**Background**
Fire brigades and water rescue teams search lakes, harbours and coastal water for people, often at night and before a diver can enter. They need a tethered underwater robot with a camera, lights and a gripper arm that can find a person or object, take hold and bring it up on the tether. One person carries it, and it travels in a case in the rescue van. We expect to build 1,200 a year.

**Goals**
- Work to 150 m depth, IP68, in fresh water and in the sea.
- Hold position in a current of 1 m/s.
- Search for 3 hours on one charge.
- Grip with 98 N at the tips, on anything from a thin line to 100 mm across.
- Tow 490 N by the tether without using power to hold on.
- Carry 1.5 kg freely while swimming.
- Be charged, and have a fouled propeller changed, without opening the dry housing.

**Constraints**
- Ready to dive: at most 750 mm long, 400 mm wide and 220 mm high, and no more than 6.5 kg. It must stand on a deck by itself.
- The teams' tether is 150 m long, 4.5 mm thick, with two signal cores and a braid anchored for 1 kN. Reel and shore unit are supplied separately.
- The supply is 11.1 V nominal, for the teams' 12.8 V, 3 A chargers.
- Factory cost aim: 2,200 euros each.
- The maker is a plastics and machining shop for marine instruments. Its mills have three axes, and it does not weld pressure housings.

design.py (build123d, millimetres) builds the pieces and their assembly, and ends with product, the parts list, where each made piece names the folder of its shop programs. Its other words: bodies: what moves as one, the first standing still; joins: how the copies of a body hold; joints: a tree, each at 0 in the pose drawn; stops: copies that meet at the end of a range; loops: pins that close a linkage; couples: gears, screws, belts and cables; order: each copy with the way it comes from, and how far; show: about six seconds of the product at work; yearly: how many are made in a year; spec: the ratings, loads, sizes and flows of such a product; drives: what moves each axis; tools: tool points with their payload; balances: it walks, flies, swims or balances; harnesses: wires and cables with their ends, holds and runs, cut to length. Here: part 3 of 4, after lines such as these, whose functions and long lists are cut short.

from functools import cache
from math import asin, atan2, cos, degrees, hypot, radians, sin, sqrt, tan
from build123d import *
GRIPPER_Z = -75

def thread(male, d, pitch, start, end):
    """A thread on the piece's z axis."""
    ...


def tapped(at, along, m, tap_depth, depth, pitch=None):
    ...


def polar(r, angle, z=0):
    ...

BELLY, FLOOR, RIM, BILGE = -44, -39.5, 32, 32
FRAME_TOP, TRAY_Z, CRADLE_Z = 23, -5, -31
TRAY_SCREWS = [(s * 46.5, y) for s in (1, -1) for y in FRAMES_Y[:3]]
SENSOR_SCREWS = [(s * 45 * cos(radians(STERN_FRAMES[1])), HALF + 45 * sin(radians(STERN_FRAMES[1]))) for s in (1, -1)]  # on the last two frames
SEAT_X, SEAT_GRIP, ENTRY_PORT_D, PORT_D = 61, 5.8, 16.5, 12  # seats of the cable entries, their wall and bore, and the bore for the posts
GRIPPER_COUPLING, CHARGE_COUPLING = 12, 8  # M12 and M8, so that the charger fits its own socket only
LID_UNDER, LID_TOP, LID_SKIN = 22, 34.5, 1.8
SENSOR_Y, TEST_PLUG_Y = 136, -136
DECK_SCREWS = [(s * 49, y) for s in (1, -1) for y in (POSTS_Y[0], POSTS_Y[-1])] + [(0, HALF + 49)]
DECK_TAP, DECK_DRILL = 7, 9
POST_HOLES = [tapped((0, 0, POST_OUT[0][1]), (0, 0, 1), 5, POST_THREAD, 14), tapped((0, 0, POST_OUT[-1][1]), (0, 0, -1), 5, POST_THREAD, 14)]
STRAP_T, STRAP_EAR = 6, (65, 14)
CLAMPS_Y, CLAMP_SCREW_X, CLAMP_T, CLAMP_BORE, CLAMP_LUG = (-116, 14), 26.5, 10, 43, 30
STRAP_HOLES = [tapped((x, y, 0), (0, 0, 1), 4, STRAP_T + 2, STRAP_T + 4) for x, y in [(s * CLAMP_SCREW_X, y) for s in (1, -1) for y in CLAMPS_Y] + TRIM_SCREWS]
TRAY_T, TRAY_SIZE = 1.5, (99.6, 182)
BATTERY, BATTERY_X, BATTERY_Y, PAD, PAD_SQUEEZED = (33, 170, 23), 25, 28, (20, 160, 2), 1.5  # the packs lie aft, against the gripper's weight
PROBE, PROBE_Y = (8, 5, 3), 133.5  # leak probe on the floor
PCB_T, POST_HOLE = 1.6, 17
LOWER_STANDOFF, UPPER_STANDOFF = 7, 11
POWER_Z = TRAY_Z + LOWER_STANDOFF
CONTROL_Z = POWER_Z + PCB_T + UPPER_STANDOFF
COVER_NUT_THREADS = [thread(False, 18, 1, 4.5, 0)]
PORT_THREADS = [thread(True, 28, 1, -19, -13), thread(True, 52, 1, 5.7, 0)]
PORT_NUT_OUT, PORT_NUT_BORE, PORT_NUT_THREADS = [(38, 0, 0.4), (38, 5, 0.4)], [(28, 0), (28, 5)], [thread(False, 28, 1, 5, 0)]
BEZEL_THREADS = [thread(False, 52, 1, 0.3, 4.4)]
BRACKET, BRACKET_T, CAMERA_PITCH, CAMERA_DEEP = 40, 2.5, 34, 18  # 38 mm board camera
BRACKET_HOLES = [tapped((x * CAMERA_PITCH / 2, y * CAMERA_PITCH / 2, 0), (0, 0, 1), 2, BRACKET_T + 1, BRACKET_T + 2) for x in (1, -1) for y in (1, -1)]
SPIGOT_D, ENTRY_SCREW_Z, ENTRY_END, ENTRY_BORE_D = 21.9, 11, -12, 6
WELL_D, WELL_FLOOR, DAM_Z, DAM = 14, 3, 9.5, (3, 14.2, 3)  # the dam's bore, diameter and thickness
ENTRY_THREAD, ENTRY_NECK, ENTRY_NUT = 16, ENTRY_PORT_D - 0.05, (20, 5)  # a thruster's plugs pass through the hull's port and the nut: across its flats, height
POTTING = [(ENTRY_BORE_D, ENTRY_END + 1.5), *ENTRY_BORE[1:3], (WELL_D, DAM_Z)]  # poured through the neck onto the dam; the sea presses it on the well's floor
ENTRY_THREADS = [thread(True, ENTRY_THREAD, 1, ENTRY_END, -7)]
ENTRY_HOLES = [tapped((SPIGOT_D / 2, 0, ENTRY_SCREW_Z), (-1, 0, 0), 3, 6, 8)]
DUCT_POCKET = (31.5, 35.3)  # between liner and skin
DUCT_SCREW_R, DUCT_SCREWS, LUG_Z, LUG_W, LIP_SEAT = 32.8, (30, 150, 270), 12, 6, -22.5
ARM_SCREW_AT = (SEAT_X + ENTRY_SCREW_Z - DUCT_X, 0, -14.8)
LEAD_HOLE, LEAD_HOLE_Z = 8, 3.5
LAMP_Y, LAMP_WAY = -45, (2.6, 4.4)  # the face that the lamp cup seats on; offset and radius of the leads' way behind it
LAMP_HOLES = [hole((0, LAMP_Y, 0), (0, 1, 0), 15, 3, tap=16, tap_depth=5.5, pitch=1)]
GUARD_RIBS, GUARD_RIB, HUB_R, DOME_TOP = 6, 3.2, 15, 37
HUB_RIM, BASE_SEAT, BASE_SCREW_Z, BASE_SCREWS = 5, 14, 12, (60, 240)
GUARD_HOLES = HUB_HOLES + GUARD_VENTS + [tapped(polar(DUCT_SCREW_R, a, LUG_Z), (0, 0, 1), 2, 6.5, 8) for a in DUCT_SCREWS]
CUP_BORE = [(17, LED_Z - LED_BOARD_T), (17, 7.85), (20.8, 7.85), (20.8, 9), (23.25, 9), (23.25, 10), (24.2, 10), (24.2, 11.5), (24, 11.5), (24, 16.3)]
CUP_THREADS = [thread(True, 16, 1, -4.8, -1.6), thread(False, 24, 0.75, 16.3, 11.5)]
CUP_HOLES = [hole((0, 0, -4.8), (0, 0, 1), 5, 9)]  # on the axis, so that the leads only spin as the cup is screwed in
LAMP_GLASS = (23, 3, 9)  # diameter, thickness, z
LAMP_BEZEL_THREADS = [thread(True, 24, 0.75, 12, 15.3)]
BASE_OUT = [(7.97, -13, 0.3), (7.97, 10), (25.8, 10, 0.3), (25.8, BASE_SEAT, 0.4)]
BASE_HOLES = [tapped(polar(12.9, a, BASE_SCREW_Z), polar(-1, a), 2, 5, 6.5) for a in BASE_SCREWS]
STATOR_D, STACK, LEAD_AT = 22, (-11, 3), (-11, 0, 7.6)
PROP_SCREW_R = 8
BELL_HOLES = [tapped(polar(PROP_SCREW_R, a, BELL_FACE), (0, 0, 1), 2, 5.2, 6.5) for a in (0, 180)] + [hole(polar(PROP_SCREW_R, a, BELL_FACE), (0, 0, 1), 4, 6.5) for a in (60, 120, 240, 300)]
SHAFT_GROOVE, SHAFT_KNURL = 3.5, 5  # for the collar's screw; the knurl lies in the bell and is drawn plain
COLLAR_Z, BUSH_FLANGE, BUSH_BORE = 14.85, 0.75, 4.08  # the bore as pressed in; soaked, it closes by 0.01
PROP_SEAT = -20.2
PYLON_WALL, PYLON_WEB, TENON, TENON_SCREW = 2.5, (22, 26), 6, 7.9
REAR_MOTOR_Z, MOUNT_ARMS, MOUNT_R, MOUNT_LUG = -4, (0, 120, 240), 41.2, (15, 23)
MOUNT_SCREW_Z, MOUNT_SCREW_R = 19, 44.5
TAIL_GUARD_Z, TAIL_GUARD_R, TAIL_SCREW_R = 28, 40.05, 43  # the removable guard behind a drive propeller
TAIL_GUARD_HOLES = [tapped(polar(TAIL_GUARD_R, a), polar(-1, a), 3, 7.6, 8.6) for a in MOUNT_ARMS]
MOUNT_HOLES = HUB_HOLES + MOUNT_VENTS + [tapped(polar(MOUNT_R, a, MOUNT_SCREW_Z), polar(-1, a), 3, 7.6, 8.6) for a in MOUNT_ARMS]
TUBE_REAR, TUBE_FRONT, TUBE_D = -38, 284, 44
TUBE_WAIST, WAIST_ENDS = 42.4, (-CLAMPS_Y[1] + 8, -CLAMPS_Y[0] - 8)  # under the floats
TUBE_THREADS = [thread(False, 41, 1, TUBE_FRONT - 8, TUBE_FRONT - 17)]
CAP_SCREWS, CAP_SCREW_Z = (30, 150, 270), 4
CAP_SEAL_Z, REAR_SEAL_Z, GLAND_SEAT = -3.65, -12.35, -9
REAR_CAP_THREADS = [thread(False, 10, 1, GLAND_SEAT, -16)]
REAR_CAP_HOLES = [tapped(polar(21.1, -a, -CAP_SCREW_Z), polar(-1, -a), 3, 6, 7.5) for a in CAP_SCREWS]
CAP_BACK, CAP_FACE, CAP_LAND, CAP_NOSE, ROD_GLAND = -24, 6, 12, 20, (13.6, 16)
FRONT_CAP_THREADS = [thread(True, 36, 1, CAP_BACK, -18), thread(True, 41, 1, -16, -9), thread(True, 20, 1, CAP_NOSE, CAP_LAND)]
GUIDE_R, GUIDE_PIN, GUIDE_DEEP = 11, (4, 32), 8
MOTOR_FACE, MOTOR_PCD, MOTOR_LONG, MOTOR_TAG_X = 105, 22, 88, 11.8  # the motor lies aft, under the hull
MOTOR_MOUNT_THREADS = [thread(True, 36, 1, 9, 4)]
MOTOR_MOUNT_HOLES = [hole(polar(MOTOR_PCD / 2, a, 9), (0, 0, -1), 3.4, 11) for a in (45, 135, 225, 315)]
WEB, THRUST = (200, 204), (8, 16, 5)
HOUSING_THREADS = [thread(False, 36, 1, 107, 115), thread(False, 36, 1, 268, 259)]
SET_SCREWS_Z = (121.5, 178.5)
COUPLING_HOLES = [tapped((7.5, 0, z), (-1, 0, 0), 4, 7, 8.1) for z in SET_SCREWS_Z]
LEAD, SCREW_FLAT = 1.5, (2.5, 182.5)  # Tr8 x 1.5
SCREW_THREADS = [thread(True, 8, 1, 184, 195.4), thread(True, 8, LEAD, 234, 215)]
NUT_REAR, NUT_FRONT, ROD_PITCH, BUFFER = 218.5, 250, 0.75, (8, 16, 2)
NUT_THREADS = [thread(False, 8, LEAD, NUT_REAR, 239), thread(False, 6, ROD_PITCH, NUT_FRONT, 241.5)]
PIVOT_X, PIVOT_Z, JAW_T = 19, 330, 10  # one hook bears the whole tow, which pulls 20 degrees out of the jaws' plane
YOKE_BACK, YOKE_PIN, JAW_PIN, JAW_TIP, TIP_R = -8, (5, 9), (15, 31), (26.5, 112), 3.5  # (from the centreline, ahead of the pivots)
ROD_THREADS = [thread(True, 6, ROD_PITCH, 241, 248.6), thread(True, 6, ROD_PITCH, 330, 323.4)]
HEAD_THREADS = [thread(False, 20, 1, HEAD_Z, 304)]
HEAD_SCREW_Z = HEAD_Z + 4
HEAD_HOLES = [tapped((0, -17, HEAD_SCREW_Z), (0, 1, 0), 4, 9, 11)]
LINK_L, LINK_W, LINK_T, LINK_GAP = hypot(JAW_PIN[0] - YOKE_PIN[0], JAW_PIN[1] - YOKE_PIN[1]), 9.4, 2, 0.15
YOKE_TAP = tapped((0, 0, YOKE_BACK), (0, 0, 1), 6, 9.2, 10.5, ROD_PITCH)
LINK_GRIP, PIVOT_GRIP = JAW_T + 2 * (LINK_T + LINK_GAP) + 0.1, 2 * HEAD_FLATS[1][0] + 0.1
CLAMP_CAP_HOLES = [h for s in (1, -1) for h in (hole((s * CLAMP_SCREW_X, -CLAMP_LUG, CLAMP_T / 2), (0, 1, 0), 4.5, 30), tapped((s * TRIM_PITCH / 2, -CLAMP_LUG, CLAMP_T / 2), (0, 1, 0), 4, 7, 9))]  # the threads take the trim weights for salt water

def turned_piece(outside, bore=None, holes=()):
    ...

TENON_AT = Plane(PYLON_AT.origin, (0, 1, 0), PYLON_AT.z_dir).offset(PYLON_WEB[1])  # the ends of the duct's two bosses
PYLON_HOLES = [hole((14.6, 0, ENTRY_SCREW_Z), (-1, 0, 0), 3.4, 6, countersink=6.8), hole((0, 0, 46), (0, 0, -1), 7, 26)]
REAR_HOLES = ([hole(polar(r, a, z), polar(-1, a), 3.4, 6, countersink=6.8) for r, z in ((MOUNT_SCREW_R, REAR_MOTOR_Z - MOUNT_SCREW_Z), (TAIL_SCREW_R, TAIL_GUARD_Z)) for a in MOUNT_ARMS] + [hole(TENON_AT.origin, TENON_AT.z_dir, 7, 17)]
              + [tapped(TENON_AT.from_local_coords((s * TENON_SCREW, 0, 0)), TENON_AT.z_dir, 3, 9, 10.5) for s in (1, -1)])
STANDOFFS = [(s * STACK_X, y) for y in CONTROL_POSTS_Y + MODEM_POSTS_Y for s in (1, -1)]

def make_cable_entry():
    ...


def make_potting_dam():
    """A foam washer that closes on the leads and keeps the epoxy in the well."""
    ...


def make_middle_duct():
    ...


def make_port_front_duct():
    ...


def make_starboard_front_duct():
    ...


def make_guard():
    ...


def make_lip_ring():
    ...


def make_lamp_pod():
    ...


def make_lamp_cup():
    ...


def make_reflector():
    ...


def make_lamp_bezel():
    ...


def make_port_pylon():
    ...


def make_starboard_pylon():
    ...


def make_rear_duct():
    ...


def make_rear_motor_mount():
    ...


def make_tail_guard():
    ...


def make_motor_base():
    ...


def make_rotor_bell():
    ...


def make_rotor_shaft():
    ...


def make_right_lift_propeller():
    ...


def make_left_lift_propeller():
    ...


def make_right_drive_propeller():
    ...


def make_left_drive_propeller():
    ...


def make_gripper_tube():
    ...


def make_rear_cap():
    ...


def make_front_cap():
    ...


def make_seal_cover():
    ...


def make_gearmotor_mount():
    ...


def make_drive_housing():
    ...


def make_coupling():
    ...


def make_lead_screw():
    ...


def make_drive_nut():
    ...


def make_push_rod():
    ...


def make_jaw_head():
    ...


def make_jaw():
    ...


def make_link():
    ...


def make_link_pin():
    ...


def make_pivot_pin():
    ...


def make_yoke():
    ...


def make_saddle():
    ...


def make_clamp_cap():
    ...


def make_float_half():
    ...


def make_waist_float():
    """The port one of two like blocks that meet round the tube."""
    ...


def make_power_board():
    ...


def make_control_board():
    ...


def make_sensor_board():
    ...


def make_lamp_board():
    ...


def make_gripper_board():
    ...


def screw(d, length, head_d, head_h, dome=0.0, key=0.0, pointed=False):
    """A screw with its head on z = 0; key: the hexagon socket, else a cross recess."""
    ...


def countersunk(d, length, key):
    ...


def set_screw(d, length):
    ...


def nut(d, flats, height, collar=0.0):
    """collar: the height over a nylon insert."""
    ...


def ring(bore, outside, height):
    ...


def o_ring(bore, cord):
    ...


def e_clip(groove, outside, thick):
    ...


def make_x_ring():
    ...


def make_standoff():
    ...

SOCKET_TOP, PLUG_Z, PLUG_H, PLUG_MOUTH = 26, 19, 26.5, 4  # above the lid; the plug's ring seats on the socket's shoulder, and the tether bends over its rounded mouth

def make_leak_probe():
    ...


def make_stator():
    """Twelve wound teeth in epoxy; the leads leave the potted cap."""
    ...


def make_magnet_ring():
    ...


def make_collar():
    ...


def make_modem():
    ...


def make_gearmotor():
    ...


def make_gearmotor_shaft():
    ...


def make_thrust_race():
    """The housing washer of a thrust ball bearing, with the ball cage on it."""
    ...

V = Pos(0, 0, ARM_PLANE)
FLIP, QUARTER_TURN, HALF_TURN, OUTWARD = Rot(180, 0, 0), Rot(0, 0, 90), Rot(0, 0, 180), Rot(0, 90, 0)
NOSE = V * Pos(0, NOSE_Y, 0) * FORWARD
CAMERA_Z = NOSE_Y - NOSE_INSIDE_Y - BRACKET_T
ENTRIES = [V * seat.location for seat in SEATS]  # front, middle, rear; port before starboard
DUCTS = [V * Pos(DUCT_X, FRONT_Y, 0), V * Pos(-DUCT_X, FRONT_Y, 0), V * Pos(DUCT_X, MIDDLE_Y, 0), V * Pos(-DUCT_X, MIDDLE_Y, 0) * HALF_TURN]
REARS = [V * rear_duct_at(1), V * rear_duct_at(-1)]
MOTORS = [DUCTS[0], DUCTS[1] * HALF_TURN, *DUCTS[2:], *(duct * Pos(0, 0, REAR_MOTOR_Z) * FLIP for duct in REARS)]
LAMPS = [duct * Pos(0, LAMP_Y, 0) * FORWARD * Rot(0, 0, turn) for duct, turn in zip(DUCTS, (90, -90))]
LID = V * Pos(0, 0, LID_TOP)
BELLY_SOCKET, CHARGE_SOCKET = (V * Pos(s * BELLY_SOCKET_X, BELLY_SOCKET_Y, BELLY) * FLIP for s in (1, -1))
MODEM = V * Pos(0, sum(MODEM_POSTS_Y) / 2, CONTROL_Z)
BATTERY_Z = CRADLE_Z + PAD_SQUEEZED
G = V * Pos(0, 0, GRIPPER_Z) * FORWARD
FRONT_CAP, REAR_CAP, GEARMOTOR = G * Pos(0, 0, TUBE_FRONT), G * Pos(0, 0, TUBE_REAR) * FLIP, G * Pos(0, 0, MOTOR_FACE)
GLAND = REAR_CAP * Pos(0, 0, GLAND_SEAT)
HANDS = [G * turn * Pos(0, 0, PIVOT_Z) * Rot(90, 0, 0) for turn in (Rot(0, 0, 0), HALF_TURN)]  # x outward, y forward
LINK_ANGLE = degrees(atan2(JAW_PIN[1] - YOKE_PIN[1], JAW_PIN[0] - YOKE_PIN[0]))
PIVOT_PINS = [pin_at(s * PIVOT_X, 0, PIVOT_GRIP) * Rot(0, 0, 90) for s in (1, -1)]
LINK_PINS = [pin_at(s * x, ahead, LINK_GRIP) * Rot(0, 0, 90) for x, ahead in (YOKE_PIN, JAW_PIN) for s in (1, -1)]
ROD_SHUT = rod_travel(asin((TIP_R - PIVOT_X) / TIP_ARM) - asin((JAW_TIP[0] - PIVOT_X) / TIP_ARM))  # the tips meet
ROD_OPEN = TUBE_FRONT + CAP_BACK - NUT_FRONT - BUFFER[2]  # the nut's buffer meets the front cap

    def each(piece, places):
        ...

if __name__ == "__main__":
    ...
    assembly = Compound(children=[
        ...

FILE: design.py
        *each(screw(2.9, 9.5, 5.5, 2.4, 1, pointed=True), [V * Pos(x, y, TRAY_Z + TRAY_T) for x, y in TRAY_SCREWS] + [V * Pos(x, y, TRAY_Z + PCB_T) for x, y in SENSOR_SCREWS]),  # Tray screw
        V * Pos(0, 0, TRAY_Z) * make_sensor_board(),  # Sensor board-1
        V * Pos(0, PROBE_Y, FLOOR) * make_leak_probe(),  # Leak probe-1
        *each(ring(3, 4.2, LOWER_STANDOFF), [V * Pos(x, y, TRAY_Z) for x, y in STANDOFFS]),  # Clinch standoff
        V * Pos(0, 0, POWER_Z) * make_power_board(),  # Power board-1
        *each(make_standoff(), [V * Pos(x, y, POWER_Z + PCB_T) for x, y in STANDOFFS]),  # Brass standoff
        V * Pos(0, 0, CONTROL_Z) * make_control_board(),  # Control board-1
        MODEM * make_modem(),  # Tether modem-1
        *each(screw(3, 6, 5.6, 2.4, 1.3), [V * Pos(x, y, CONTROL_Z + PCB_T) for x, y in STANDOFFS]),  # Board screw
        *each(make_cable_entry(), ENTRIES),  # Cable entry
        *each(o_ring(14, 1.5), [entry * Pos(0, 0, -2.7) for entry in ENTRIES]),  # Entry seal
        *each(nut(ENTRY_THREAD, *ENTRY_NUT), [entry * Pos(0, 0, -SEAT_GRIP) * FLIP for entry in ENTRIES]),  # Entry nut
        *each(nut(10, 16, 5), [p * Pos(0, 0, BELLY - FLOOR) * FLIP * QUARTER_TURN for p in (BELLY_SOCKET, CHARGE_SOCKET)]),  # Bulkhead nut
        *each(turned_piece(POTTING), ENTRIES),  # Potting
        *each(make_potting_dam(), [entry * Pos(0, 0, DAM_Z) for entry in ENTRIES]),  # Potting dam
        DUCTS[0] * make_port_front_duct(),  # Port front duct-1
        DUCTS[1] * make_starboard_front_duct(),  # Starboard front duct-1
        *each(make_middle_duct(), DUCTS[2:]),  # Middle duct
        *each(make_rear_duct(), REARS),  # Rear duct
        ENTRIES[4] * make_port_pylon(),  # Port pylon-1
        ENTRIES[5] * make_starboard_pylon(),  # Starboard pylon-1
        *each(screw(3, 12, 5.6, 2.4, 1.3), [duct * TENON_AT.location * Pos(s * TENON_SCREW, 0, PYLON_WEB[0] - PYLON_WEB[1]) * FLIP for duct in REARS for s in (1, -1)]),  # Pylon screw
        *each(countersunk(3, 8, 2), [entry * Pos(r, 0, ENTRY_SCREW_Z) * OUTWARD for entry, r in zip(ENTRIES, [-ARM_SCREW_AT[2]] * 4 + [PYLON_HOLES[0]["at"][0]] * 2)]),  # Arm screw
        *each(make_guard(), DUCTS),  # Guard
        *each(make_lip_ring(), DUCTS),  # Lip ring
        *each(screw(2, 40, 3.8, 2, key=1.5), [duct * Pos(polar(DUCT_SCREW_R, a, LIP_SEAT)) * FLIP for duct in DUCTS for a in DUCT_SCREWS]),  # Duct screw
        *each(make_rear_motor_mount(), MOTORS[4:]),  # Rear motor mount
        *each(make_tail_guard(), [duct * Pos(0, 0, TAIL_GUARD_Z) for duct in REARS]),  # Tail guard
        *each(countersunk(3, 10, 2), [motor * Rot(0, 0, a) * Pos(MOUNT_SCREW_R, 0, MOUNT_SCREW_Z) * OUTWARD for motor in MOTORS[4:] for a in MOUNT_ARMS] + [duct * Rot(0, 0, a) * Pos(TAIL_SCREW_R, 0, TAIL_GUARD_Z) * OUTWARD for duct in REARS for a in MOUNT_ARMS]),  # Mount screw
        *each(make_motor_base(), MOTORS),  # Motor base
        *each(screw(2, 6, 4, 1.6, 0.9), [motor * Rot(0, 0, a) * Pos(HUB_R - 0.1, 0, BASE_SCREW_Z) * OUTWARD for motor in MOTORS for a in BASE_SCREWS]),  # Base screw
        *each(make_stator(), MOTORS),  # Stator
        *each(turned_piece([(5.5, -3.25, 0.3), (5.5, 0), (9.5, 0), (9.5, BUSH_FLANGE)], [(BUSH_BORE, -3.25), (BUSH_BORE, BUSH_FLANGE)]), [motor * end for motor in MOTORS for end in (Pos(0, 0, BASE_SEAT), Pos(0, 0, BASE_OUT[0][1]) * FLIP)]),  # Thruster bush
        *each(make_magnet_ring(), MOTORS),  # Magnet ring
        *each(make_rotor_bell(), MOTORS),  # Rotor bell
        *each(make_rotor_shaft(), MOTORS),  # Rotor shaft
        *each(make_collar(), [motor * Pos(0, 0, COLLAR_Z) for motor in MOTORS]),  # Shaft collar
        *each(set_screw(3, 3), [motor * Pos(SHAFT_GROOVE / 2 + 3, 0, COLLAR_Z + 2.5) * OUTWARD for motor in MOTORS]),  # Collar screw
        *each(make_right_lift_propeller(), [MOTORS[0], MOTORS[3]]),  # Right lift propeller
        *each(make_left_lift_propeller(), MOTORS[1:3]),  # Left lift propeller
        MOTORS[4] * make_right_drive_propeller(),  # Right drive propeller-1
        MOTORS[5] * make_left_drive_propeller(),  # Left drive propeller-1
        *each(screw(2, 6, 3.8, 2, key=1.5), [motor * Pos(polar(PROP_SCREW_R, a, PROP_SEAT)) * FLIP for motor in MOTORS for a in (0, 180)]),  # Propeller screw
        *each(make_lamp_pod(), DUCTS[:2]),  # Lamp pod
        *each(make_lamp_cup(), LAMPS),  # Lamp cup
        *each(make_lamp_board(), [lamp * Pos(0, 0, CUP_BORE[0][1]) for lamp in LAMPS]),  # Lamp board
        *each(turned_piece([(CUP_HOLES[0]["d"], z) for z in (0, 7.8)]), [lamp * Pos(CUP_HOLES[0]["at"]) for lamp in LAMPS]),  # Lamp potting
        *each(make_reflector(), LAMPS),  # Reflector
        *each(o_ring(17, 1.5), [lamp * Pos(0, 0, LAMP_GLASS[2] - 0.575) for lamp in LAMPS]),  # Lamp seal
        *each(turned_piece([(LAMP_GLASS[0], 0), (LAMP_GLASS[0], LAMP_GLASS[1], 0.2)]), [lamp * Pos(0, 0, LAMP_GLASS[2]) for lamp in LAMPS]),  # Lamp window
        *each(make_lamp_bezel(), LAMPS),  # Lamp bezel
        *each(make_saddle(), [G * Pos(0, 0, -y - CLAMP_T / 2) for y in CLAMPS_Y]),  # Saddle
        *each(make_clamp_cap(), [G * Pos(0, 0, -y - CLAMP_T / 2) for y in CLAMPS_Y]),  # Clamp cap
        *each(screw(4, 60, 7, 4, key=3), [V * Pos(s * CLAMP_SCREW_X, y, GRIPPER_Z - CLAMP_LUG) * FLIP for y in CLAMPS_Y for s in (1, -1)]),  # Clamp screw
        G * make_gripper_tube(),  # Gripper tube-1
        *each(make_float_half(), [G, G * HALF_TURN]),  # Float half
        *each(make_waist_float(), [G * Pos(0, 0, sum(WAIST_ENDS) / 2) * Rot(0, a, 0) for a in (0, 180)]),  # Waist float
        REAR_CAP * make_rear_cap(),  # Rear cap-1
        *each(screw(3, 6, 5.6, 2.4, 1.3), [G * Rot(0, 0, a) * Pos(TUBE_D / 2, 0, TUBE_REAR + CAP_SCREW_Z) * OUTWARD for a in CAP_SCREWS]),  # Cap screw
        FRONT_CAP * make_front_cap(),  # Front cap-1
        *each(o_ring(38, 2), [FRONT_CAP * Pos(0, 0, CAP_SEAL_Z), REAR_CAP * Pos(0, 0, REAR_SEAL_Z)]),  # Cap seal
        FRONT_CAP * Pos(0, 0, CAP_BACK) * ring(8.05, 10, 10),  # Rod bush-1
        FRONT_CAP * Pos(0, 0, sum(ROD_GLAND) / 2) * make_x_ring(),  # Rod seal-1
        FRONT_CAP * make_seal_cover(),  # Seal cover-1
        *each(turned_piece([(GUIDE_PIN[0], 0, 0.4), (*GUIDE_PIN, 0.4)]), [FRONT_CAP * Pos(0, s * GUIDE_R, CAP_BACK + GUIDE_DEEP - GUIDE_PIN[1]) for s in (1, -1)]),  # Guide pin
        G * make_drive_housing(),  # Drive housing-1
        GEARMOTOR * make_gearmotor_mount(),  # Gearmotor mount-1
        GEARMOTOR * make_gearmotor(),  # Gearmotor-1
        GEARMOTOR * make_gearmotor_shaft(),  # Gearmotor shaft-1
        *each(screw(3, 14, 5.5, 3, key=2.5), [GEARMOTOR * Pos(h["at"]) for h in MOTOR_MOUNT_HOLES]),  # Gearmotor screw
        GEARMOTOR * Pos(0, 0, -MOTOR_LONG - 3.5) * FLIP * make_gripper_board(),  # Gripper board-1
        G * make_coupling(),  # Coupling-1
        *each(set_screw(4, 5), [G * Pos(SCREW_FLAT[0] + 5, 0, z) * OUTWARD for z in SET_SCREWS_Z]),  # Coupling screw
        G * make_lead_screw(),  # Lead screw-1
        *each(make_thrust_race(), [G * Pos(0, 0, WEB[1]), G * Pos(0, 0, WEB[0]) * FLIP]),  # Thrust bearing
        *each(ring(THRUST[0], THRUST[1] - 0.2, 1.5), [G * Pos(0, 0, WEB[1] + 3.5), G * Pos(0, 0, WEB[0] - THRUST[2])]),  # Thrust washer
        G * Pos(0, 0, WEB[0] - THRUST[2]) * FLIP * nut(8, 13, 6.8, 9.2),  # Lock nut-1
        G * make_drive_nut(),  # Drive nut-1
        G * Pos(0, 0, NUT_FRONT) * ring(*BUFFER),  # Buffer-1
        G * make_push_rod(),  # Push rod-1
        G * make_jaw_head(),  # Jaw head-1
        G * Pos(0, -15.3, HEAD_SCREW_Z) * Rot(90, 0, 0) * set_screw(4, 6),  # Head screw-1
        G * Pos(0, 0, PIVOT_Z) * make_yoke(),  # Yoke-1
        *each(make_jaw(), [hand * Pos(0, 0, -JAW_T / 2) for hand in HANDS]),  # Jaw
        *each(ring(6.04, 8, JAW_T), [hand * Pos(PIVOT_X, 0, -JAW_T / 2) for hand in HANDS]),  # Jaw bush
        *each(make_link(), [hand * Pos(*YOKE_PIN, s * (JAW_T / 2 + LINK_GAP + LINK_T / 2) - LINK_T / 2) * Rot(0, 0, LINK_ANGLE) for hand in HANDS for s in (1, -1)]),  # Link
        *each(make_pivot_pin(), PIVOT_PINS),  # Pivot pin
        *each(e_clip(5, 11, 0.7), [pin * Pos(0, 0, -PIVOT_GRIP - 0.72) for pin in PIVOT_PINS]),  # Pivot clip
        *each(make_link_pin(), LINK_PINS),  # Link pin
        *each(e_clip(4, 9, 0.7), [pin * Pos(0, 0, -LINK_GRIP - 0.72) for pin in LINK_PINS]),  # Link clip
    ])


# ---------------------------------------------------------------- the product
def at(place, x=0, y=0, z=0):
    return [round(v, 3) for v in (place * Pos(x, y, z)).position]


def way(place, x=0, y=0, z=1):
    return [round(v, 6) for v in (place * Pos(x, y, z)).position - place.position]


def copies(name, *numbers):
    return [f"{name}-{n}" for n in numbers]


def first(name, count):
    return copies(name, *range(1, count + 1))


def share(name, k, count):
    """The copies that belong to thruster k."""
    return copies(name, *range((k - 1) * count + 1, k * count + 1))


def put(names, direction, travel=40):
    return {"put": [names] if isinstance(names, str) else names, "from": direction, "travel": travel}


def made(name, material, finish, threads=(), holes=()):
    taps = [{"male": False, "d": h["tap"], "pitch": h["pitch"], "from": h["at"], "to": list(Vector(h["at"]) + Vector(h["along"]) * h["tap_depth"])} for h in holes if "tap" in h]
    return name, {"folder": name.lower().replace(" ", "_"), "material": material, "finish": finish, **({"threads": [*threads, *taps]} if threads or taps else {})}


def bought(name, sold_as, material=None, finish=None, grams=None, threads=None):
    return name, {k: v for k, v in (("bought", sold_as), ("material", material), ("finish", finish), ("grams", grams), ("threads", threads)) if v}


def stainless(name, size, finish="stainless steel"):
    return bought(name, size, A4, finish)


def seal(name, size):
    return bought(name, f"ORING {size}", "rubber NBR", "black rubber")


AL, AL_SHEET, A4 = "aluminium 6061-T6", "aluminium 5052-H32", "stainless steel 316"  # the bar is cold-drawn, +C800
FILLED = "PBT-GF30"  # glass-filled polyester
SHELL = "PC-ABS"  # flooded pieces bear no pressure, and unfilled they weigh little in water
FOAM = "foam"  # rigid closed-cell polyurethane of FOAM_DENSITY, which crushes at 4 MPa and serves to 200 m
BLACK, ANODISED = "#17181c plastic", "#1c1d21 anodised aluminium"
ABOVE, BELOW, AHEAD, ASTERN, PORT, STARBOARD = [0, 0, 1], [0, 0, -1], [0, -1, 0], [0, 1, 0], [1, 0, 0], [-1, 0, 0]
THRUSTERS = [f"{side} {place} thruster" for place in ("front", "middle", "rear") for side in ("port", "starboard")]
PROPELLERS = ["Right lift propeller-1", "Left lift propeller-1", "Left lift propeller-2", "Right lift propeller-2", "Right drive propeller-1", "Left drive propeller-1"]
DUCT_COPIES = ["Port front duct-1", "Starboard front duct-1", "Middle duct-1", "Middle duct-2", "Rear duct-1", "Rear duct-2"]
SIX = range(1, 7)


def thruster_steps(k):
    """Rotor, motor, guard, duct and lamp of thruster k, each built aside."""
    motor, entry = MOTORS[k - 1], ENTRIES[k - 1]
    up, down = way(motor), way(motor, z=-1)
    carrier = f"Guard-{k}" if k < 5 else f"Rear motor mount-{k - 4}"
    duct = [{"put": [DUCT_COPIES[k - 1]]}]
    if k < 3:
        duct += [put(f"@lamp {k}", AHEAD), *(put(f"{name}-{k}", AHEAD, 50) for name in ("Reflector", "Lamp seal", "Lamp window", "Lamp bezel", "Lamp pod"))]
    duct += [put(f"@motor {k}", up, 80)]
    if k < 5:
        duct += [put(f"Lip ring-{k}", down), put(share("Duct screw", k, 3), down, 50)]
    else:
        duct += [put(name, way(motor, *polar(1, a))) for name, a in zip(share("Mount screw", k - 4, 3), MOUNT_ARMS)]
        duct += [put(f"Tail guard-{k - 4}", down), *(put(name, way(REARS[k - 5], *polar(1, a))) for name, a in zip(share("Mount screw", k - 2, 3), MOUNT_ARMS))]
        duct += [put("Port pylon-1" if k == 5 else "Starboard pylon-1", way(entry, z=-1)), put(share("Pylon screw", k - 4, 2), way(entry, z=-1), 50)]
    duct += [put(f"@entry {k}", way(entry, z=-1)), put(f"Arm screw-{k}", way(entry, 1, 0, 0), 20), {"put": [f"Potting-{k}"], "in_place": "poured"}, put(f"Entry seal-{k}", way(entry, z=-1))]
    return [
        *[{"group": f"lamp {k}", "steps": [{"put": [f"Lamp board-{k}"]}, put(f"Lamp cup-{k}", ASTERN), {"put": [f"Lamp potting-{k}"], "in_place": "poured"}]}] * (k < 3),
        {"group": f"rotor {k}", "steps": [{"put": [f"Rotor bell-{k}"]}, put(f"Rotor shaft-{k}", down, 50), put(f"Magnet ring-{k}", up, 45)]},
        {"group": f"motor {k}", "steps": [
            {"put": [f"Motor base-{k}"]}, put(f"Stator-{k}", down), put(f"Thruster bush-{2 * k - 1}", up), put(f"Thruster bush-{2 * k}", down), put(f"@rotor {k}", down, 50),
            put(f"Shaft collar-{k}", up), put(f"Collar screw-{k}", way(motor, 1, 0, 0)), put(PROPELLERS[k - 1], down), put(share("Propeller screw", k, 2), down), put(carrier, up),
            *[put(name, way(motor, *polar(1, a)), 45) for name, a in zip(share("Base screw", k, 2), BASE_SCREWS)]]},
        {"group": f"entry {k}", "steps": [{"put": [f"Cable entry-{k}"]}, put(f"Potting dam-{k}", way(entry))]},
        {"group": f"thruster {k}", "steps": duct},
        put(f"@thruster {k}", way(entry), 50),
        {"put": [f"Entry nut-{k}"], "path": [way(entry, z=-16), [0, 0, 70]]}]


def spots(*points):
    return [at(V, *p) for p in points]


def socket(board, ref, **more):
    return {"board": f"{board} board-1", "ref": ref, **more}


def straight(a, b, nets, size, colours, amps):
    """Wires from pin to pin of like number."""
    return [[net, f"{a}.{k}", f"{b}.{k}", f"{size} {colour}", load] for k, (net, colour, load) in enumerate(zip(nets.split(), colours.split(), amps), 1)]


def thruster_leads(k):
    """From the stator through duct, arm and potted entry to its bridge; at the front the lamp's pair runs with them."""
    motor, entry, s = MOTORS[k - 1], ENTRIES[k - 1], 1 if k % 2 else -1
    outside = [at(motor, -r, 0, z) for r, z in ((20, 6), (33, LEAD_HOLE_Z), (44, 0.3))] if k < 5 else [at(entry, z=z) for z in (41, 24)]
    inside = spots(((s * 30, -97, 7.5), (s * 30, 39, 6), (s * 27, 116, -4))[(k - 1) // 2])
    leads = {"name": THRUSTERS[k - 1].capitalize(), "after": "Power board-1",  # threaded, potted and given their plugs on the bench; here they are only plugged in
             "ends": {"motor": {"on": f"Stator-{k}", "by": "lead", "at": at(motor, *LEAD_AT), "out": way(motor, -1, 0, 0), "row": way(motor, 0, 1, 0), "pitch": 1.8},
                      "bridge": socket("Power", f"J{k}", fitted_in_place=True, keyed="by the length of its leads")},
             "holds": {"potting": {"by": f"Potting-{k}", "at": at(entry, z=(POTTING[0][1] + DAM_Z) / 2), "along": way(entry)}},
             "runs": [["motor", LENGTHS["motor"][(k - 1) // 2], *outside, "potting", LENGTHS["bridge"][(k - 1) // 2], *inside, "bridge"]],
             "wires": straight("motor", "bridge", f"U{k} V{k} W{k}", "AWG18 PTFE", "black black black", [7.5 if k < 5 else 8.5] * 3)}
    if k < 3:
        duct = DUCTS[k - 1]
        leads["ends"] |= {"lamp": {"board": f"Lamp board-{k}", "ref": "J1", "by": "solder", "out": ASTERN, "after": f"Lamp board-{k}"}, "driver": socket("Power", f"J{8 + k}", fitted_in_place=True, keyed="either socket serves either lamp")}
        round_duct = [at(duct, *polar(sum(DUCT_POCKET) / 2, 270 - s * a, a / 30)) for a in (18, 35, 55, 75)]
        leads["runs"] += [["lamp", LENGTHS["lamp"], at(duct, -s * LAMP_WAY[0], -37), *round_duct, at(duct, -s * 40, -2.2, 2.5), "potting", LENGTHS["driver"], *spots((s * 33, -99, 11), (s * 13, -91, 18)), "driver"]]
        leads["wires"] += straight("driver", "lamp", f"LAMP{k}+>LAMP+ LAMP{k}->LAMP-", "AWG26 PTFE", "red black", [1.5, 1.5])
    return leads


def battery_leads(k, s):
    return {"name": f"Battery {k}", "after": "Power board-1",
            "ends": {"pack": {"on": f"Battery-{k}", "by": "lead", "at": at(V, s * BATTERY_X, BATTERY_Y - BATTERY[1] / 2, BATTERY_Z + BATTERY[2] / 2), "out": AHEAD, "row": PORT, "pitch": 4}, "inlet": socket("Power", f"J{6 + k}", keyed="either inlet serves either pack")},
            "runs": [["pack", LENGTHS["battery"], *spots((s * 23, -118, -18), (s * 21, -133, -6)), "inlet"]],
            "wires": straight("pack", "inlet", f"GND BAT{6 + k}", "AWG16 silicone", "black red", [15, 15])}


def belly_lead(name, k, ref, nets, colours, amps):
    copy, place, s = (("Belly socket-1", BELLY_SOCKET, 1), ("Charge socket-1", CHARGE_SOCKET, -1))[k - 1]
    return {"name": name, "after": "Power board-1",
            "ends": {"socket": {"on": copy, "by": "lead", "at": at(place, z=-11), "out": ABOVE, "row": PORT, "pitch": 2}, "board": socket("Power", ref)},
            "runs": [["socket", LENGTHS[name], *spots((s * 10, 119, -5), (s * 10, 105, 14), (s * 7, 91, 19)), "board"]], "wires": straight("socket", "board", nets, "AWG22 PTFE", colours, amps)}


def signal_lead(name, after, a, b, points, nets, colours, amps, cover="twisted", taped=None):
    """taped: the copy that it is taped down on, and at which of its points."""
    led = spots(*points)
    lead = {"name": name, "after": after, "ends": {"a": a, "b": b}, "runs": [{"via": ["a", LENGTHS[name], *led, "b"], "cover": cover}], "wires": straight("a", "b", nets, "AWG28", colours, amps)}
    if taped:
        copy, k = taped
        lead["holds"] = {"tape": {"by": "tape", "on": copy, "at": led[k], "along": AHEAD}}
        lead["runs"][0]["via"] = ["a", LENGTHS[name][0], *led[:k], "tape", LENGTHS[name][1], *led[k + 1:], "b"]
    return lead


def unit_socket(copy, place, x, y, z, out):
    return {"on": copy, "by": "JST GH 4", "at": at(place, x, y, z), "out": out, "row": PORT, **LIKE}


# Rails:   VBUS 11.1 V, 26 A: two 3S packs, a 20 A fuse each, then the main switch. A comparator turns it on while the loop in the tether plug holds its pin under 24 mV,
#          which water on the open socket cannot. Pulling the plug cuts all drives; from the shore, the stop key or a second without link disarms them.
#          +5V: TPS5430 and a 1.5 A fuse, for control board, camera and modem. +3V3: a regulator on each board. VGRIP 11.1 V: 3 A fuse.
#          CHARGE: the charger, 12.8 V 3 A, has a capped M8 socket of its own (J15), and reaches the packs by a 4 A fuse and a diode with the vehicle off.
# Drives:  thrusters 1 to 6: bridges 1 to 6 (J1 to J6), 7.5 A lift and 8.5 A drive in the phases, sensorless, no brake. Each bridge has a shunt, by which it allows
#          9 A without end and 14.3 A for a second, and a 15 A fuse; the controller keeps the sum on the main shunt under 26 A.
#          Gearmotor: gripper board, 2 A, from J11 by the gripper cable; two Hall latches on that board read its encoder magnet.
# Lamps:   two 1.5 A drivers (J9, J10), a 2 A fuse each, and a thermal cut-out on each lamp board; the controller dims them to a tenth at zero depth.
# Sensors: depth: I2C, control board J2. Compass and leak probe: sensor board in the stern, control board J4.
#          Camera: control board J3; video by Ethernet to the modem, then by J13 and J14 to the tether.
LENGTHS = {"motor": (55, 55, 75), "bridge": (52, 44, 58), "lamp": 90, "driver": 68, "battery": 108, "Board link": 45, "Modem lead": 48, "Video lead": (100, 86), "Camera lead": 52, "Depth lead": (130, 78), "Tether lead": 80,
           "Sensor lead": (95, 80), "Probe lead": 70, "Belly lead": 80, "Charge lead": 85, "gripper": (69, 16, 85), "tether": 319}
GRIPPER_CORES = [["VGRIP", "1", "1", "red", 2.5], ["GND", "2", "2", "black", 2.5], ["GRIP", "3", "3", "white", 0.01]]
LIKE = {"keyed": "by its place and the lead's length"}
HARNESSES = [
    *[thruster_leads(k) for k in SIX], battery_leads(1, 1), battery_leads(2, -1),
    belly_lead("Belly lead", 1, "J11", "VGRIP GND GRIP", "red black white", [2.5, 2.5, 0.01]), belly_lead("Charge lead", 2, "J15", "CHARGE GND", "red black", [3, 3]),
    signal_lead("Probe lead", "Sensor board-1", {"on": "Leak probe-1", "by": "lead", "at": at(V, 0, PROBE_Y, FLOOR + PROBE[2]), "out": ABOVE, "row": PORT, "pitch": 1.2}, socket("Sensor", "J2"),
                [(-4, 129, -12), (-7, 129, 6), (-8, 135, 12)], "LEAK GND", "white black", [0.01] * 2),
    signal_lead("Sensor lead", "Board screw-1", socket("Sensor", "J1"), socket("Control", "J4"),
                [(8, 136, 13), (15, 115, 18), (17, 85, 19), (11, 62, 17.5), (11.5, 34, 19), (9, 8, 19)], "+3V3 SCL SDA GND LEAK", "red green white black yellow", [0.01] * 5, taped=("Tether modem-1", 3)),
    signal_lead("Board link", "Control board-1", socket("Power", "J12"), socket("Control", "J1"), [(35, -2, 21), (26, 3, 23), (19, -3, 19)],
                "+5V GND M1 M2 M3 M4 M5 M6 DIM GRIP VOLTS AMPS", "red black white white white white white white yellow green blue violet", [0.8, 0.8] + [0.01] * 10, "ties"),
    signal_lead("Modem lead", "Tether modem-1", socket("Power", "J13", **LIKE), unit_socket("Tether modem-1", MODEM, 20, -14, 3.75, AHEAD), [(34, 17, 18), (23, 32, 18)], "+5V GND LINEA LINEB", "red black white blue", [0.3, 0.3, 0.05, 0.05]),
    signal_lead("Video lead", "Tether modem-1", unit_socket("Tether modem-1", MODEM, -20, -14, 3.75, AHEAD), unit_socket("Camera-1", NOSE, -7, 12, CAMERA_Z - CAMERA_DEEP - 4.2, ASTERN),
                [(-24, 20, 19), (-24, -52, 17.4), (-23, -80, 18.5), (-16, -104, 19), (-9, -120, 14)], "TXP TXN RXP RXN", "orange white green white", [0.02] * 4, taped=("Control board-1", 1)),
    signal_lead("Camera lead", "Control board-1", socket("Control", "J3", **LIKE), unit_socket("Camera-1", NOSE, 7, 12, CAMERA_Z - CAMERA_DEEP - 4.2, ASTERN), [(15, -103, 19), (9, -120, 14)], "+5V TX RX GND", "red yellow green black", [0.5, 0.01, 0.01, 0.5]),
    signal_lead("Depth lead", "Board screw-1", {"on": "Depth sensor-1", "by": "lead", "at": at(LID, 0, SENSOR_Y, -12), "out": BELOW, "row": PORT, "pitch": 1.2}, socket("Control", "J2", **LIKE),
                [(-2, 140, -4), (-10, 126, -8), (-12, 112, 12), (-11, 85, 19), (-10.5, 62, 17.4), (-11, 34, 19)], "+3V3 SCL SDA GND", "red green white black", [0.01] * 4, taped=("Tether modem-1", 4)),
    signal_lead("Tether lead", "Board screw-1", {"on": "Tether socket-1", "by": "lead", "at": at(LID, z=-11), "out": BELOW, "row": PORT, "pitch": 1.5}, socket("Power", "J14", **LIKE),
                [(-5, -7, 12), (-18, -10, 11), (-29, -3, 11), (-30, 7, 14), (-34, 12, 18)], "LINEA LINEB ON GND", "white blue yellow black", [0.05, 0.05, 0.01, 0.01]),

    {"name": "Gripper cable", "after": "Gripper plug-1",
     "ends": {"plug": {"on": "Belly socket-1", "drawn": "Gripper plug-1", "by": "M12 4", "at": at(BELLY_SOCKET, 0, 22, 24), "out": AHEAD},
              "jacket": {"by": "strip", "at": at(GLAND, z=-11), "along": AHEAD}, "board": socket("Gripper", "J1", fitted_in_place=True, after="Gripper tube-1")},  # a coil of its cores lets the cap stand 45 off
     "holds": {"gland": {"by": "Gripper gland-1", "at": at(GLAND, z=5), "along": AHEAD}},
     "runs": [["plug", LENGTHS["gripper"][0], "gland", LENGTHS["gripper"][1], "jacket", LENGTHS["gripper"][2], *[at(G, *polar(13, a, z)) for a, z in ((0, -11), (90, -10), (180, -9))], "board"]],
     "cables": [{"kind": "3x0.34 black PUR cable", "d": 4.5, "from": "plug", "to": "jacket", "cores": GRIPPER_CORES}],
     "wires": straight("jacket", "board", "VGRIP GND GRIP", "0.34 mm2", "red black white", [2.5, 2.5, 0.01])},
    {"name": "Tether", "after": "Tether plug-1",  # it goes on to the reel, 150 m in all
     "ends": {"plug": {"on": "Tether socket-1", "drawn": "Tether plug-1", "by": "M12 4", "at": at(LID, z=PLUG_Z + PLUG_H - PLUG_MOUTH), "out": ABOVE}, "reel": {"by": "open", "at": at(V, -235, 135, 79), "out": [0.97, -0.15, 0.19]}},
     "runs": [["plug", LENGTHS["tether"], *spots((-15, 15, 114), (-41, 40, 121), (-69, 64, 116), (-142, 108, 99)), "reel"]],
     "cables": [{"kind": "2x0.14 yellow PUR cable with aramid braid", "d": 4.5, "from": "plug", "to": "reel", "cores": [["LINEA", "1", "1", "white", 0.05], ["LINEB", "2", "2", "blue", 0.05]]}]},
]


DIVE = (-1, 1, 1, -1)  # the way each lift propeller turns to push the vehicle down


def spin(turns, *hands):
    return {name: 360 * turns * hand for name, hand in zip(THRUSTERS, hands) if hand}


product = {
    "name": "Rescue underwater ROV with gripper arm",
    "yearly": 1200,
    "pieces": dict([
        made("Hull", FILLED, BLACK),
        made("Lid", AL, ANODISED, holes=[tapped((x, y, LID_TOP), BELOW, 3, DECK_TAP, DECK_DRILL) for x, y in DECK_SCREWS] + [tapped((0, y, LID_TOP), BELOW, m, LID_TOP - LID_UNDER, 16, 1) for m, y in ((14, 0), (10, SENSOR_Y), (10, TEST_PLUG_Y))]),
        made("Tow post", AL, "aluminium", holes=POST_HOLES),
        made("Tow strap", AL, ANODISED, holes=[{**h, "tap_depth": STRAP_T} for h in STRAP_HOLES]),
        made("Trim weight", A4, "stainless steel"),
        made("Deck frame", "ASA", BLACK),
        made("Cover", "ASA", "#ff4a12 plastic"),
        made("Deck float", FOAM, "light grey foam"),
        made("Cover nut", AL, ANODISED, COVER_NUT_THREADS),
        made("Skid", "PA6-GF30", BLACK),
        made("Camera port", AL, ANODISED, PORT_THREADS),
        made("Port nut", AL, "aluminium", PORT_NUT_THREADS),
        made("Camera bezel", AL, ANODISED, BEZEL_THREADS),
        made("Camera bracket", AL_SHEET, "aluminium", holes=[{**h, "tap_depth": BRACKET_T} for h in BRACKET_HOLES]),
        made("Tray", AL_SHEET, "aluminium"),
        made("Battery pad", "foam", "dark grey foam"),
        made("Power board", "FR4", "black plastic"),
        made("Control board", "FR4", "black plastic"),
        made("Sensor board", "FR4", "black plastic"),
        made("Lamp board", "FR4", "white plastic"),
        made("Gripper board", "FR4", "green plastic"),
        made("Cable entry", AL, ANODISED, ENTRY_THREADS, ENTRY_HOLES),
        made("Potting dam", "foam", "dark grey foam"),
        made("Port front duct", SHELL, BLACK, holes=LAMP_HOLES),
        made("Starboard front duct", SHELL, BLACK, holes=LAMP_HOLES),
        made("Middle duct", SHELL, BLACK),
        made("Rear duct", SHELL, BLACK, holes=REAR_HOLES),
        made("Port pylon", SHELL, BLACK),
        made("Starboard pylon", SHELL, BLACK),
        made("Guard", "PC", BLACK, holes=GUARD_HOLES),
        made("Lip ring", "PC", "#55585c plastic"),
        made("Rear motor mount", "PC", BLACK, holes=MOUNT_HOLES),
        made("Tail guard", "PC", BLACK, holes=TAIL_GUARD_HOLES),
        made("Motor base", AL, ANODISED, holes=BASE_HOLES),
        made("Rotor bell", AL, ANODISED, holes=BELL_HOLES),
        made("Rotor shaft", A4, "stainless steel"),
        *[made(f"{hand} {kind} propeller", "PA6-GF30", BLACK) for hand in ("Right", "Left") for kind in ("lift", "drive")],
        made("Lamp pod", SHELL, BLACK),
        made("Lamp cup", AL, ANODISED, CUP_THREADS),
        made("Reflector", AL, "polished aluminium"),
        made("Lamp bezel", AL, "grey anodised aluminium", LAMP_BEZEL_THREADS),
        made("Saddle", AL, ANODISED),
        made("Clamp cap", AL, ANODISED, holes=CLAMP_CAP_HOLES),
        made("Gripper tube", AL, ANODISED, TUBE_THREADS),
        made("Float half", FOAM, BLACK),
        made("Waist float", FOAM, BLACK),
        made("Rear cap", AL, ANODISED, REAR_CAP_THREADS, REAR_CAP_HOLES),
        made("Front cap", AL, ANODISED, FRONT_CAP_THREADS),
        made("Seal cover", "acetal (POM)", "white plastic"),
        made("Drive housing", AL, "aluminium", HOUSING_THREADS),
        made("Gearmotor mount", AL, "aluminium", MOTOR_MOUNT_THREADS),
        made("Coupling", AL, "aluminium", holes=COUPLING_HOLES),
        made("Lead screw", "stainless steel 303", "stainless steel", SCREW_THREADS),
        made("Drive nut", "phosphor bronze", "bronze", NUT_THREADS),
        made("Push rod", A4, "stainless steel", ROD_THREADS),
        made("Jaw head", AL, "#ff8c1a anodised aluminium", HEAD_THREADS, HEAD_HOLES),
        made("Yoke", A4, "stainless steel", holes=[YOKE_TAP]),
        made("Jaw", AL, ANODISED),
        made("Link", AL, ANODISED),
        made("Pivot pin", A4, "stainless steel"),
        made("Link pin", A4, "stainless steel"),
        seal("Post seal", "9.5x1.5"), seal("Entry seal", "14x1.5"), seal("Socket seal", "16x1.5"), seal("Fitting seal", "11x1.5"),
        seal("Port seal", "26.5x2"), seal("Window seal", "43.5x2"), seal("Lamp seal", "17x1.5"), seal("Cap seal", "38x2"),
        bought("Lid seal", "endless sealing cord 2 mm, 770 mm long, 70 Shore A", "rubber NBR", "black rubber", 3),
        bought("Window gasket", "flat rubber washer 40 x 44 x 0.5, 70 Shore A", "rubber NBR", "black rubber", 0.2),
        bought("Rod seal", "X-ring 7.66 x 1.78, 70 Shore A", "rubber NBR", "black rubber", 0.1),
        bought("Buffer", "flat rubber washer 8 x 16 x 2, 70 Shore A", "rubber NBR", "black rubber", 0.4),
        stainless("Tray screw", "TAPPING 2.9x9.5"), stainless("Strap screw", "ISO10642 M5x14"), stainless("Post screw", "ISO7380 M5x10"), stainless("Trim screw", "ISO7380 M4x16"), stainless("Sea trim screw", "ISO7380 M4x12"), stainless("Cap screw", "ISO7045 M3x6"),
        stainless("Deck screw", "ISO7045 M3x10"), stainless("Board screw", "ISO7045 M3x6"), stainless("Camera screw", "ISO4762 M2x20"), stainless("Duct screw", "ISO4762 M2x40"),
        stainless("Skid screw", "ISO7380 M4x16", "blackened steel"), stainless("Skid nut", "ISO10511 M4", "blackened steel"), stainless("Arm screw", "ISO10642 M3x8", "blackened steel"), stainless("Mount screw", "ISO10642 M3x10", "blackened steel"),
        stainless("Base screw", "ISO7045 M2x6", "blackened steel"), stainless("Propeller screw", "ISO4762 M2x6"), stainless("Collar screw", "ISO4026 M3x3"),
        stainless("Pylon screw", "ISO7045 M3x12"), stainless("Clamp screw", "ISO4762 M4x60"), stainless("Gearmotor screw", "ISO4762 M3x14"), stainless("Coupling screw", "ISO4026 M4x5"), stainless("Head screw", "ISO4026 M4x6"),
        bought("Bulkhead nut", "ISO4035 M10x1", AL, ANODISED), stainless("Lock nut", "ISO10511 M8x1"), stainless("Guide pin", "ISO2338 4x32"), stainless("Pivot clip", "DIN6799 5"), stainless("Link clip", "DIN6799 4"),
        bought("Post washer", "large washer ISO 7093 M5", A4, "stainless steel", 1.2),
        bought("Entry nut", "cable gland locknut M16 x 1, 20 across flats, 5 high", AL, ANODISED, 1.9, [thread(False, ENTRY_THREAD, 1, 0, ENTRY_NUT[1])]),
        bought("Potting", "two-part marine epoxy potting compound", "epoxy resin", "black plastic", 1.6),  # both pottings close round the leads, which are etched to bond
        bought("Lamp potting", "thermally conductive epoxy potting compound", "epoxy resin", "black plastic", 0.1),
        bought("Clinch standoff", "STANDOFF M3x7"),
        bought("Brass standoff", "male-female hexagon standoff M3 x 11 + 6, 5.5 across flats, brass", "brass", "brass", 2.4, [thread(True, 3, 0.5, 0, -6), thread(False, 3, 0.5, UPPER_STANDOFF, UPPER_STANDOFF - 6)]),
        bought("Shaft collar", "shaft collar 4 x 10 x 5, tapped M3", A4, "stainless steel", 2.4, [{"male": False, "d": 3, "pitch": 0.5, "from": [5, 0, 2.5], "to": [2, 0, 2.5]}]),
        bought("Thruster bush", "flanged plain bush 4 x 5.5 x 4, flange 9.5, plastic, for use under water", "acetal (POM) with PTFE", "beige plastic", 0.12),
        bought("Rod bush", "plain bush 8 x 10 x 10, plastic", "filled pa6 with solid lubricant", "beige plastic", 0.4),
        bought("Jaw bush", "plain bush 6 x 8 x 10, plastic, for use under water", "acetal (POM) with PTFE", "dark grey plastic", 0.31),
        bought("Stator", "frameless flooded brushless outrunner motor 2214, 450 KV, 12 V, 110 W", "electrical steel and copper in epoxy", "#2f6b3c plastic", 38),
        bought("Magnet ring", "frameless flooded brushless outrunner motor 2214, 450 KV, 12 V, 110 W", "stainless steel 430 with coated magnets", "steel", 19),
        bought("Gearmotor", "brushed motor with planetary gearbox PG28-395 and encoder magnet, 100:1, 12 V, 80 rpm, 1.2 N m", "steel and zinc", "steel", 200, [{"male": False, "d": 3, "pitch": 0.5, "from": list(polar(MOTOR_PCD / 2, a)), "to": list(polar(MOTOR_PCD / 2, a, -7))} for a in (45, 135, 225, 315)]),
        bought("Gearmotor shaft", "brushed motor with planetary gearbox PG28-395 and encoder magnet, 100:1, 12 V, 80 rpm, 1.2 N m", "steel C45", "steel", 6),
        bought("Thrust bearing", "thrust ball bearing F8-16M, 8 x 16 x 5", "bearing steel 100Cr6", "ground steel", 2.6),
        bought("Thrust washer", "thrust ball bearing F8-16M, 8 x 16 x 5", "bearing steel 100Cr6", "ground steel", 1.6),
        bought("Camera window", "toughened glass disc 44 x 4", "glass", "clear", 15),
        bought("Lamp window", "toughened glass disc 23 x 3", "glass", "clear", 3.1),
        bought("Camera", "4K network camera module 38 x 38 with encoder, 64 GB and 160 degree lens, 5 V 2.5 W", "FR4 and glass", "black plastic", 38),
        bought("Tether modem", "two-wire Ethernet modem module, HomePlug AV, 5 V 1.5 W", "FR4", "green plastic", 17),
        bought("Battery", "lithium polymer battery pack 3S 11.1 V 4500 mAh with protection board, balancer and thermistor", "lithium polymer cells in shrink sleeve", "blue plastic", 290),
        bought("Depth sensor", "depth and temperature sensor MS5837-30BA in an M10 x 1 bulkhead housing, 3.3 V", A4, "stainless steel", 16, [thread(True, 10, 1, 0, -12)]),
        bought("Leak probe", "leak probe with sponge tip and adhesive back", "FR4 and sponge", "white plastic", 0.3),
        bought("Test plug", "vacuum test plug M10 x 1", AL, "red anodised aluminium", 5, [thread(True, 10, 1, 0, -9)]),
        bought("Gripper gland", "subsea cable gland M10 x 1 for 4.5 mm cable", AL, ANODISED, 7, [thread(True, 10, 1, 0, -8)]),
        bought("Belly socket", "subsea bulkhead socket M12, 4 pins, 4 A, M10 x 1 mount", A4, "stainless steel", 17, [thread(True, 10, 1, 0, -11), thread(True, GRIPPER_COUPLING, 1, 4, 11)]),
        bought("Charge socket", "subsea bulkhead socket M8, 3 pins, 4 A, M10 x 1 mount", A4, "stainless steel", 14, [thread(True, 10, 1, 0, -11), thread(True, CHARGE_COUPLING, 1, 4, 11)]),
        bought("Charge cap", "subsea sealing cap M8", "acetal (POM)", "black plastic", 1, [thread(False, CHARGE_COUPLING, 1, 0, 7)]),
        bought("Gripper plug", "subsea cable plug M12, 4 pins, 4 A, angled", "polyurethane and stainless steel", "black plastic", 16, [thread(False, GRIPPER_COUPLING, 1, 0, 7)]),
        bought("Tether socket", "subsea bulkhead socket, 4 pins, 4 A, M14 x 1 coupling and mount", A4, "blackened steel", 52, [thread(True, 14, 1, 0, -11), thread(True, 18, 1, 8.5, PLUG_Z), thread(True, 14, 1, PLUG_Z, SOCKET_TOP)]),
        bought("Tether plug", "subsea tether plug, 4 pins, M14 x 1 coupling, 3 and 4 bridged, with aramid anchor for 1 kN", A4, "blackened steel", 26, [thread(False, 14, 1, 0, SOCKET_TOP - PLUG_Z)]),
    ]),
    "bodies": {
        "hull": ["Hull-1"],
        **{name: [f"{piece}-{k}" for piece in ("Magnet ring", "Rotor bell", "Rotor shaft", "Shaft collar", "Collar screw")] + [PROPELLERS[k - 1]] + share("Propeller screw", k, 2) for k, name in zip(SIX, THRUSTERS)},
        "lead screw": ["Lead screw-1", "Coupling-1", "Gearmotor shaft-1", "Lock nut-1", *first("Coupling screw", 2), *first("Thrust washer", 2)],
        "rod": ["Push rod-1", "Drive nut-1", "Buffer-1", "Yoke-1", *first("Link pin", 2), *first("Link clip", 2)],
        "port links": copies("Link", 1, 2), "starboard links": copies("Link", 3, 4),
        "port jaw": ["Jaw-1", "Jaw bush-1", "Link pin-3", "Link clip-3"], "starboard jaw": ["Jaw-2", "Jaw bush-2", "Link pin-4", "Link clip-4"],
    },
    "joins": [
        *[join for k in SIX for join in ([f"Stator-{k}", f"Motor base-{k}", "glue"], [f"Magnet ring-{k}", f"Rotor bell-{k}", "glue"], [f"Rotor shaft-{k}", f"Rotor bell-{k}", "press"], [f"Potting-{k}", f"Cable entry-{k}", "glue"])],
        *[[bush, f"Motor base-{k}", "press"] for k in SIX for bush in share("Thruster bush", k, 2)],
        *[[standoff, "Tray-1", "press"] for standoff in first("Clinch standoff", 8)],
        *[[f"Battery pad-{k}", f"Battery-{2 - k % 2}", "glue"] for k in (1, 2, 3, 4)],
        *[join for k in (1, 2) for join in ([f"Guide pin-{k}", "Front cap-1", "press"], [f"Jaw bush-{k}", f"Jaw-{k}", "press"], [f"Float half-{k}", "Gripper tube-1", "glue"], [f"Waist float-{k}", "Gripper tube-1", "glue"], [f"Battery pad-{k}", "Hull-1", "glue"])],
        *[[f"{name}-{k}", f"Lamp cup-{k}", "glue"] for k in (1, 2) for name in ("Lamp potting", "Lamp board")],
        ["Deck float-1", "Cover-1", "glue"], ["Rod bush-1", "Front cap-1", "press"], ["Gripper board-1", "Gearmotor-1", "solder"],
        ["Buffer-1", "Drive nut-1", "glue"], ["Leak probe-1", "Hull-1", "glue"], *[[f"Lamp pod-{k}", DUCT_COPIES[k - 1], "glue"] for k in (1, 2)],
        *[[f"Cable entry-{k}", arm, "glue"] for k, arm in zip(SIX, [*DUCT_COPIES[:4], "Port pylon-1", "Starboard pylon-1"])], *[[f"Potting dam-{k}", f"Potting-{k}", "glue"] for k in SIX],
        # threadlocker on the threads that a knock on a duct, a plug or a twist on the jaws could undo
        *[[f"Entry nut-{k}", f"Cable entry-{k}", "glue"] for k in SIX],
        *[[*pair, "glue"] for pair in (("Tether socket-1", "Lid-1"), ("Bulkhead nut-1", "Belly socket-1"), ("Bulkhead nut-2", "Charge socket-1"), ("Front cap-1", "Gripper tube-1"), ("Jaw head-1", "Front cap-1"), ("Head screw-1", "Jaw head-1"))],
        # it also keeps the sea out of the bare aluminium threads that carry the tow and the arms
        *[[name, "Tow strap-1", "glue"] for name in first("Clamp screw", 4)], *[[f"{name}-{k}", f"Tow post-{k}", "glue"] for name in ("Strap screw", "Post screw") for k in (1, 2, 3, 4)], *[[f"Arm screw-{k}", f"Cable entry-{k}", "glue"] for k in SIX],
        # threadlocker on the threads that turn or take the motor's torque
        *[[*pair, "glue"] for pair in (("Gearmotor mount-1", "Drive housing-1"), ("Drive housing-1", "Front cap-1"), ("Push rod-1", "Drive nut-1"), ("Coupling screw-1", "Coupling-1"), ("Coupling screw-2", "Coupling-1"))],
        *[[f"Collar screw-{k}", f"Shaft collar-{k}", "glue"] for k in SIX], *[[name, f"Rotor bell-{k}", "glue"] for k in SIX for name in share("Propeller screw", k, 2)],
    ],
    "joints": [
        *[{"name": name, "type": "hinge", "on": "hull", "moves": name, "at": at(motor), "axis": way(motor)} for name, motor in zip(THRUSTERS, MOTORS)],
        {"name": "gripper drive", "type": "hinge", "on": "hull", "moves": "lead screw", "at": at(G, z=WEB[0]), "axis": ASTERN, "range": [360 * ROD_SHUT / LEAD, 360 * ROD_OPEN / LEAD]},
        {"name": "rod", "type": "slide", "on": "hull", "moves": "rod", "at": at(G, z=TUBE_FRONT), "axis": AHEAD, "range": [ROD_SHUT, ROD_OPEN]},
        *[joint for s, side in ((1, "port"), (-1, "starboard")) for joint in (
            {"name": f"{side} jaw", "type": "hinge", "on": "hull", "moves": f"{side} jaw", "at": at(G, s * PIVOT_X, 0, PIVOT_Z), "axis": [0, 0, s]},
            {"name": f"{side} links", "type": "hinge", "on": "rod", "moves": f"{side} links", "at": at(G, s * YOKE_PIN[0], 0, PIVOT_Z + YOKE_PIN[1]), "axis": [0, 0, s]})],
    ],
    "loops": [{"between": [f"{side} links", f"{side} jaw"], "at": at(G, s * JAW_PIN[0], 0, PIVOT_Z + JAW_PIN[1]), "axis": ABOVE} for s, side in ((1, "port"), (-1, "starboard"))],
    "couples": [{"follows": "rod", "drive": "gripper drive", "ratio": LEAD / 360, "between": ["Drive nut-1", "Lead screw-1"]}],
    "stops": [{"joint": "gripper drive", "at": 360 * ROD_OPEN / LEAD, "between": ["Buffer-1", "Front cap-1"]}, {"joint": "gripper drive", "at": 360 * ROD_SHUT / LEAD, "between": ["Jaw-1", "Jaw-2"]}],
    "drives": [
        # 0.021 N m an ampere: 7.5 A and about 20 N on a lift propeller, 8.5 A and about 26 N on a drive propeller
        *[{"joint": name, "by": [f"Stator-{k}", f"Magnet ring-{k}"], "rated": 0.15 if k < 5 else 0.18, "peak": 0.3, "speed": 27000 if k < 5 else 20000} for k, name in zip(SIX, THRUSTERS)],
        # 98 N at the tips takes 1.5 kN on the rod and 1.1 N m with the jaws shut, and 0.6 kN with them open: the driver sets its current limit by the encoder's count.
        # Towing puts up to 2.5 kN on the rod, and the screw locks itself; freeing it takes up to 0.8 N m. So it opens with the full 1.2 N m, and slows only before the buffer
        {"joint": "gripper drive", "by": ["Gearmotor-1", "Gearmotor shaft-1"], "rated": 1.2, "peak": 1.2, "speed": 480},
    ],
    "tools": [{"on": "Jaw head-1", "at": at(G, z=PIVOT_Z + 80), "payload_kg": 1.5}],  # an estimate
    # It swims. With its eight trim weights it is about 0.1 N light in the sea and hangs level, its centre of gravity 4.5 under that of buoyancy.
    # For fresh water the four under the clamp caps come off, and one under the tail, whose screws are then 2 shorter
    "balances": True,
    "order": [
        {"put": ["Hull-1"]},
        *[step for k in SIX for step in thruster_steps(k)],
        *[step for k, copy, o in ((1, "Belly socket-1", 3), (2, "Charge socket-1", 5)) for step in ({"group": f"belly socket {k}", "steps": [{"put": [copy]}, put(f"Fitting seal-{o}", ABOVE)]}, put(f"@belly socket {k}", BELOW), put(f"Bulkhead nut-{k}", ABOVE, 90))],
        put("Leak probe-1", ABOVE, 90), put("Sensor board-1", ABOVE, 60), put(copies("Tray screw", 7, 8), ABOVE, 60),
        {"group": "camera port", "steps": [{"put": ["Camera port-1"]}, put("Port seal-1", ASTERN), put("Camera window-1", AHEAD), put("Window seal-1", AHEAD), put("Window gasket-1", AHEAD), put("Camera bezel-1", AHEAD)]},
        put("@camera port", AHEAD),
        *[{"put": names, "path": [[0, 32, 0], [0, 0, 70]]} for names in (["Camera bracket-1"], ["Port nut-1"], ["Camera-1"], first("Camera screw", 4))],
        *[step for k in (1, 2, 3, 4) for step in ({"group": f"post {k}", "steps": [{"put": [f"Tow post-{k}"]}, put(f"Post seal-{k}", BELOW), put(f"Post seal-{k + 4}", ABOVE)]}, put(f"@post {k}", ABOVE, 90))],
        put("Tow strap-1", BELOW), put(first("Strap screw", 4), BELOW),
        put(copies("Battery pad", 1, 2), ABOVE, 80), put(first("Battery", 2), ABOVE, 80), put(copies("Battery pad", 3, 4), ABOVE, 60),
        {"group": "tray", "steps": [{"put": ["Tray-1"]}, put(first("Clinch standoff", 8), BELOW)]},
        put("@tray", ABOVE, 60), put(first("Tray screw", 6), ABOVE, 60), put("Power board-1", ABOVE, 60), put(first("Brass standoff", 8), ABOVE, 60),
        put("Control board-1", ABOVE), put("Tether modem-1", ABOVE), put(first("Board screw", 8), ABOVE),
        {"group": "lid", "steps": [{"put": ["Lid-1"]}, put("Lid seal-2", BELOW), put("Lid seal-1", BELOW), put(["Socket seal-1", *first("Fitting seal", 2)], ABOVE), put(["Tether socket-1", "Depth sensor-1", "Test plug-1"], ABOVE)]},
        put("@lid", ABOVE), put(first("Post washer", 4), ABOVE), put(first("Post screw", 4), ABOVE),
        {"group": "cover", "steps": [{"put": ["Cover-1"]}, put("Deck float-1", BELOW)]},
        put("Deck frame-1", ABOVE), put(first("Deck screw", 5), ABOVE), put("@cover", ABOVE), put("Cover nut-1", ABOVE),
        put("Skid-1", BELOW), put("Skid-2", BELOW), put(first("Skid nut", 4), BELOW, 20), put(copies("Skid screw", 1, 2), PORT, 20), put(copies("Skid screw", 3, 4), STARBOARD, 20),
        {"group": "gearmotor", "steps": [{"put": ["Gearmotor-1", "Gearmotor shaft-1"]}, put("Gearmotor mount-1", AHEAD), put(first("Gearmotor screw", 4), AHEAD), put("Coupling-1", AHEAD), put("Gripper board-1", ASTERN)]},
        {"group": "front cap", "steps": [{"put": ["Front cap-1"]}, put("Rod bush-1", ASTERN), put(first("Guide pin", 2), ASTERN), put("Cap seal-1", ASTERN, 60)]},
        {"group": "rear cap", "steps": [{"put": ["Rear cap-1"]}, put("Cap seal-2", AHEAD), put("Fitting seal-4", ASTERN), put("Gripper gland-1", ASTERN)]},
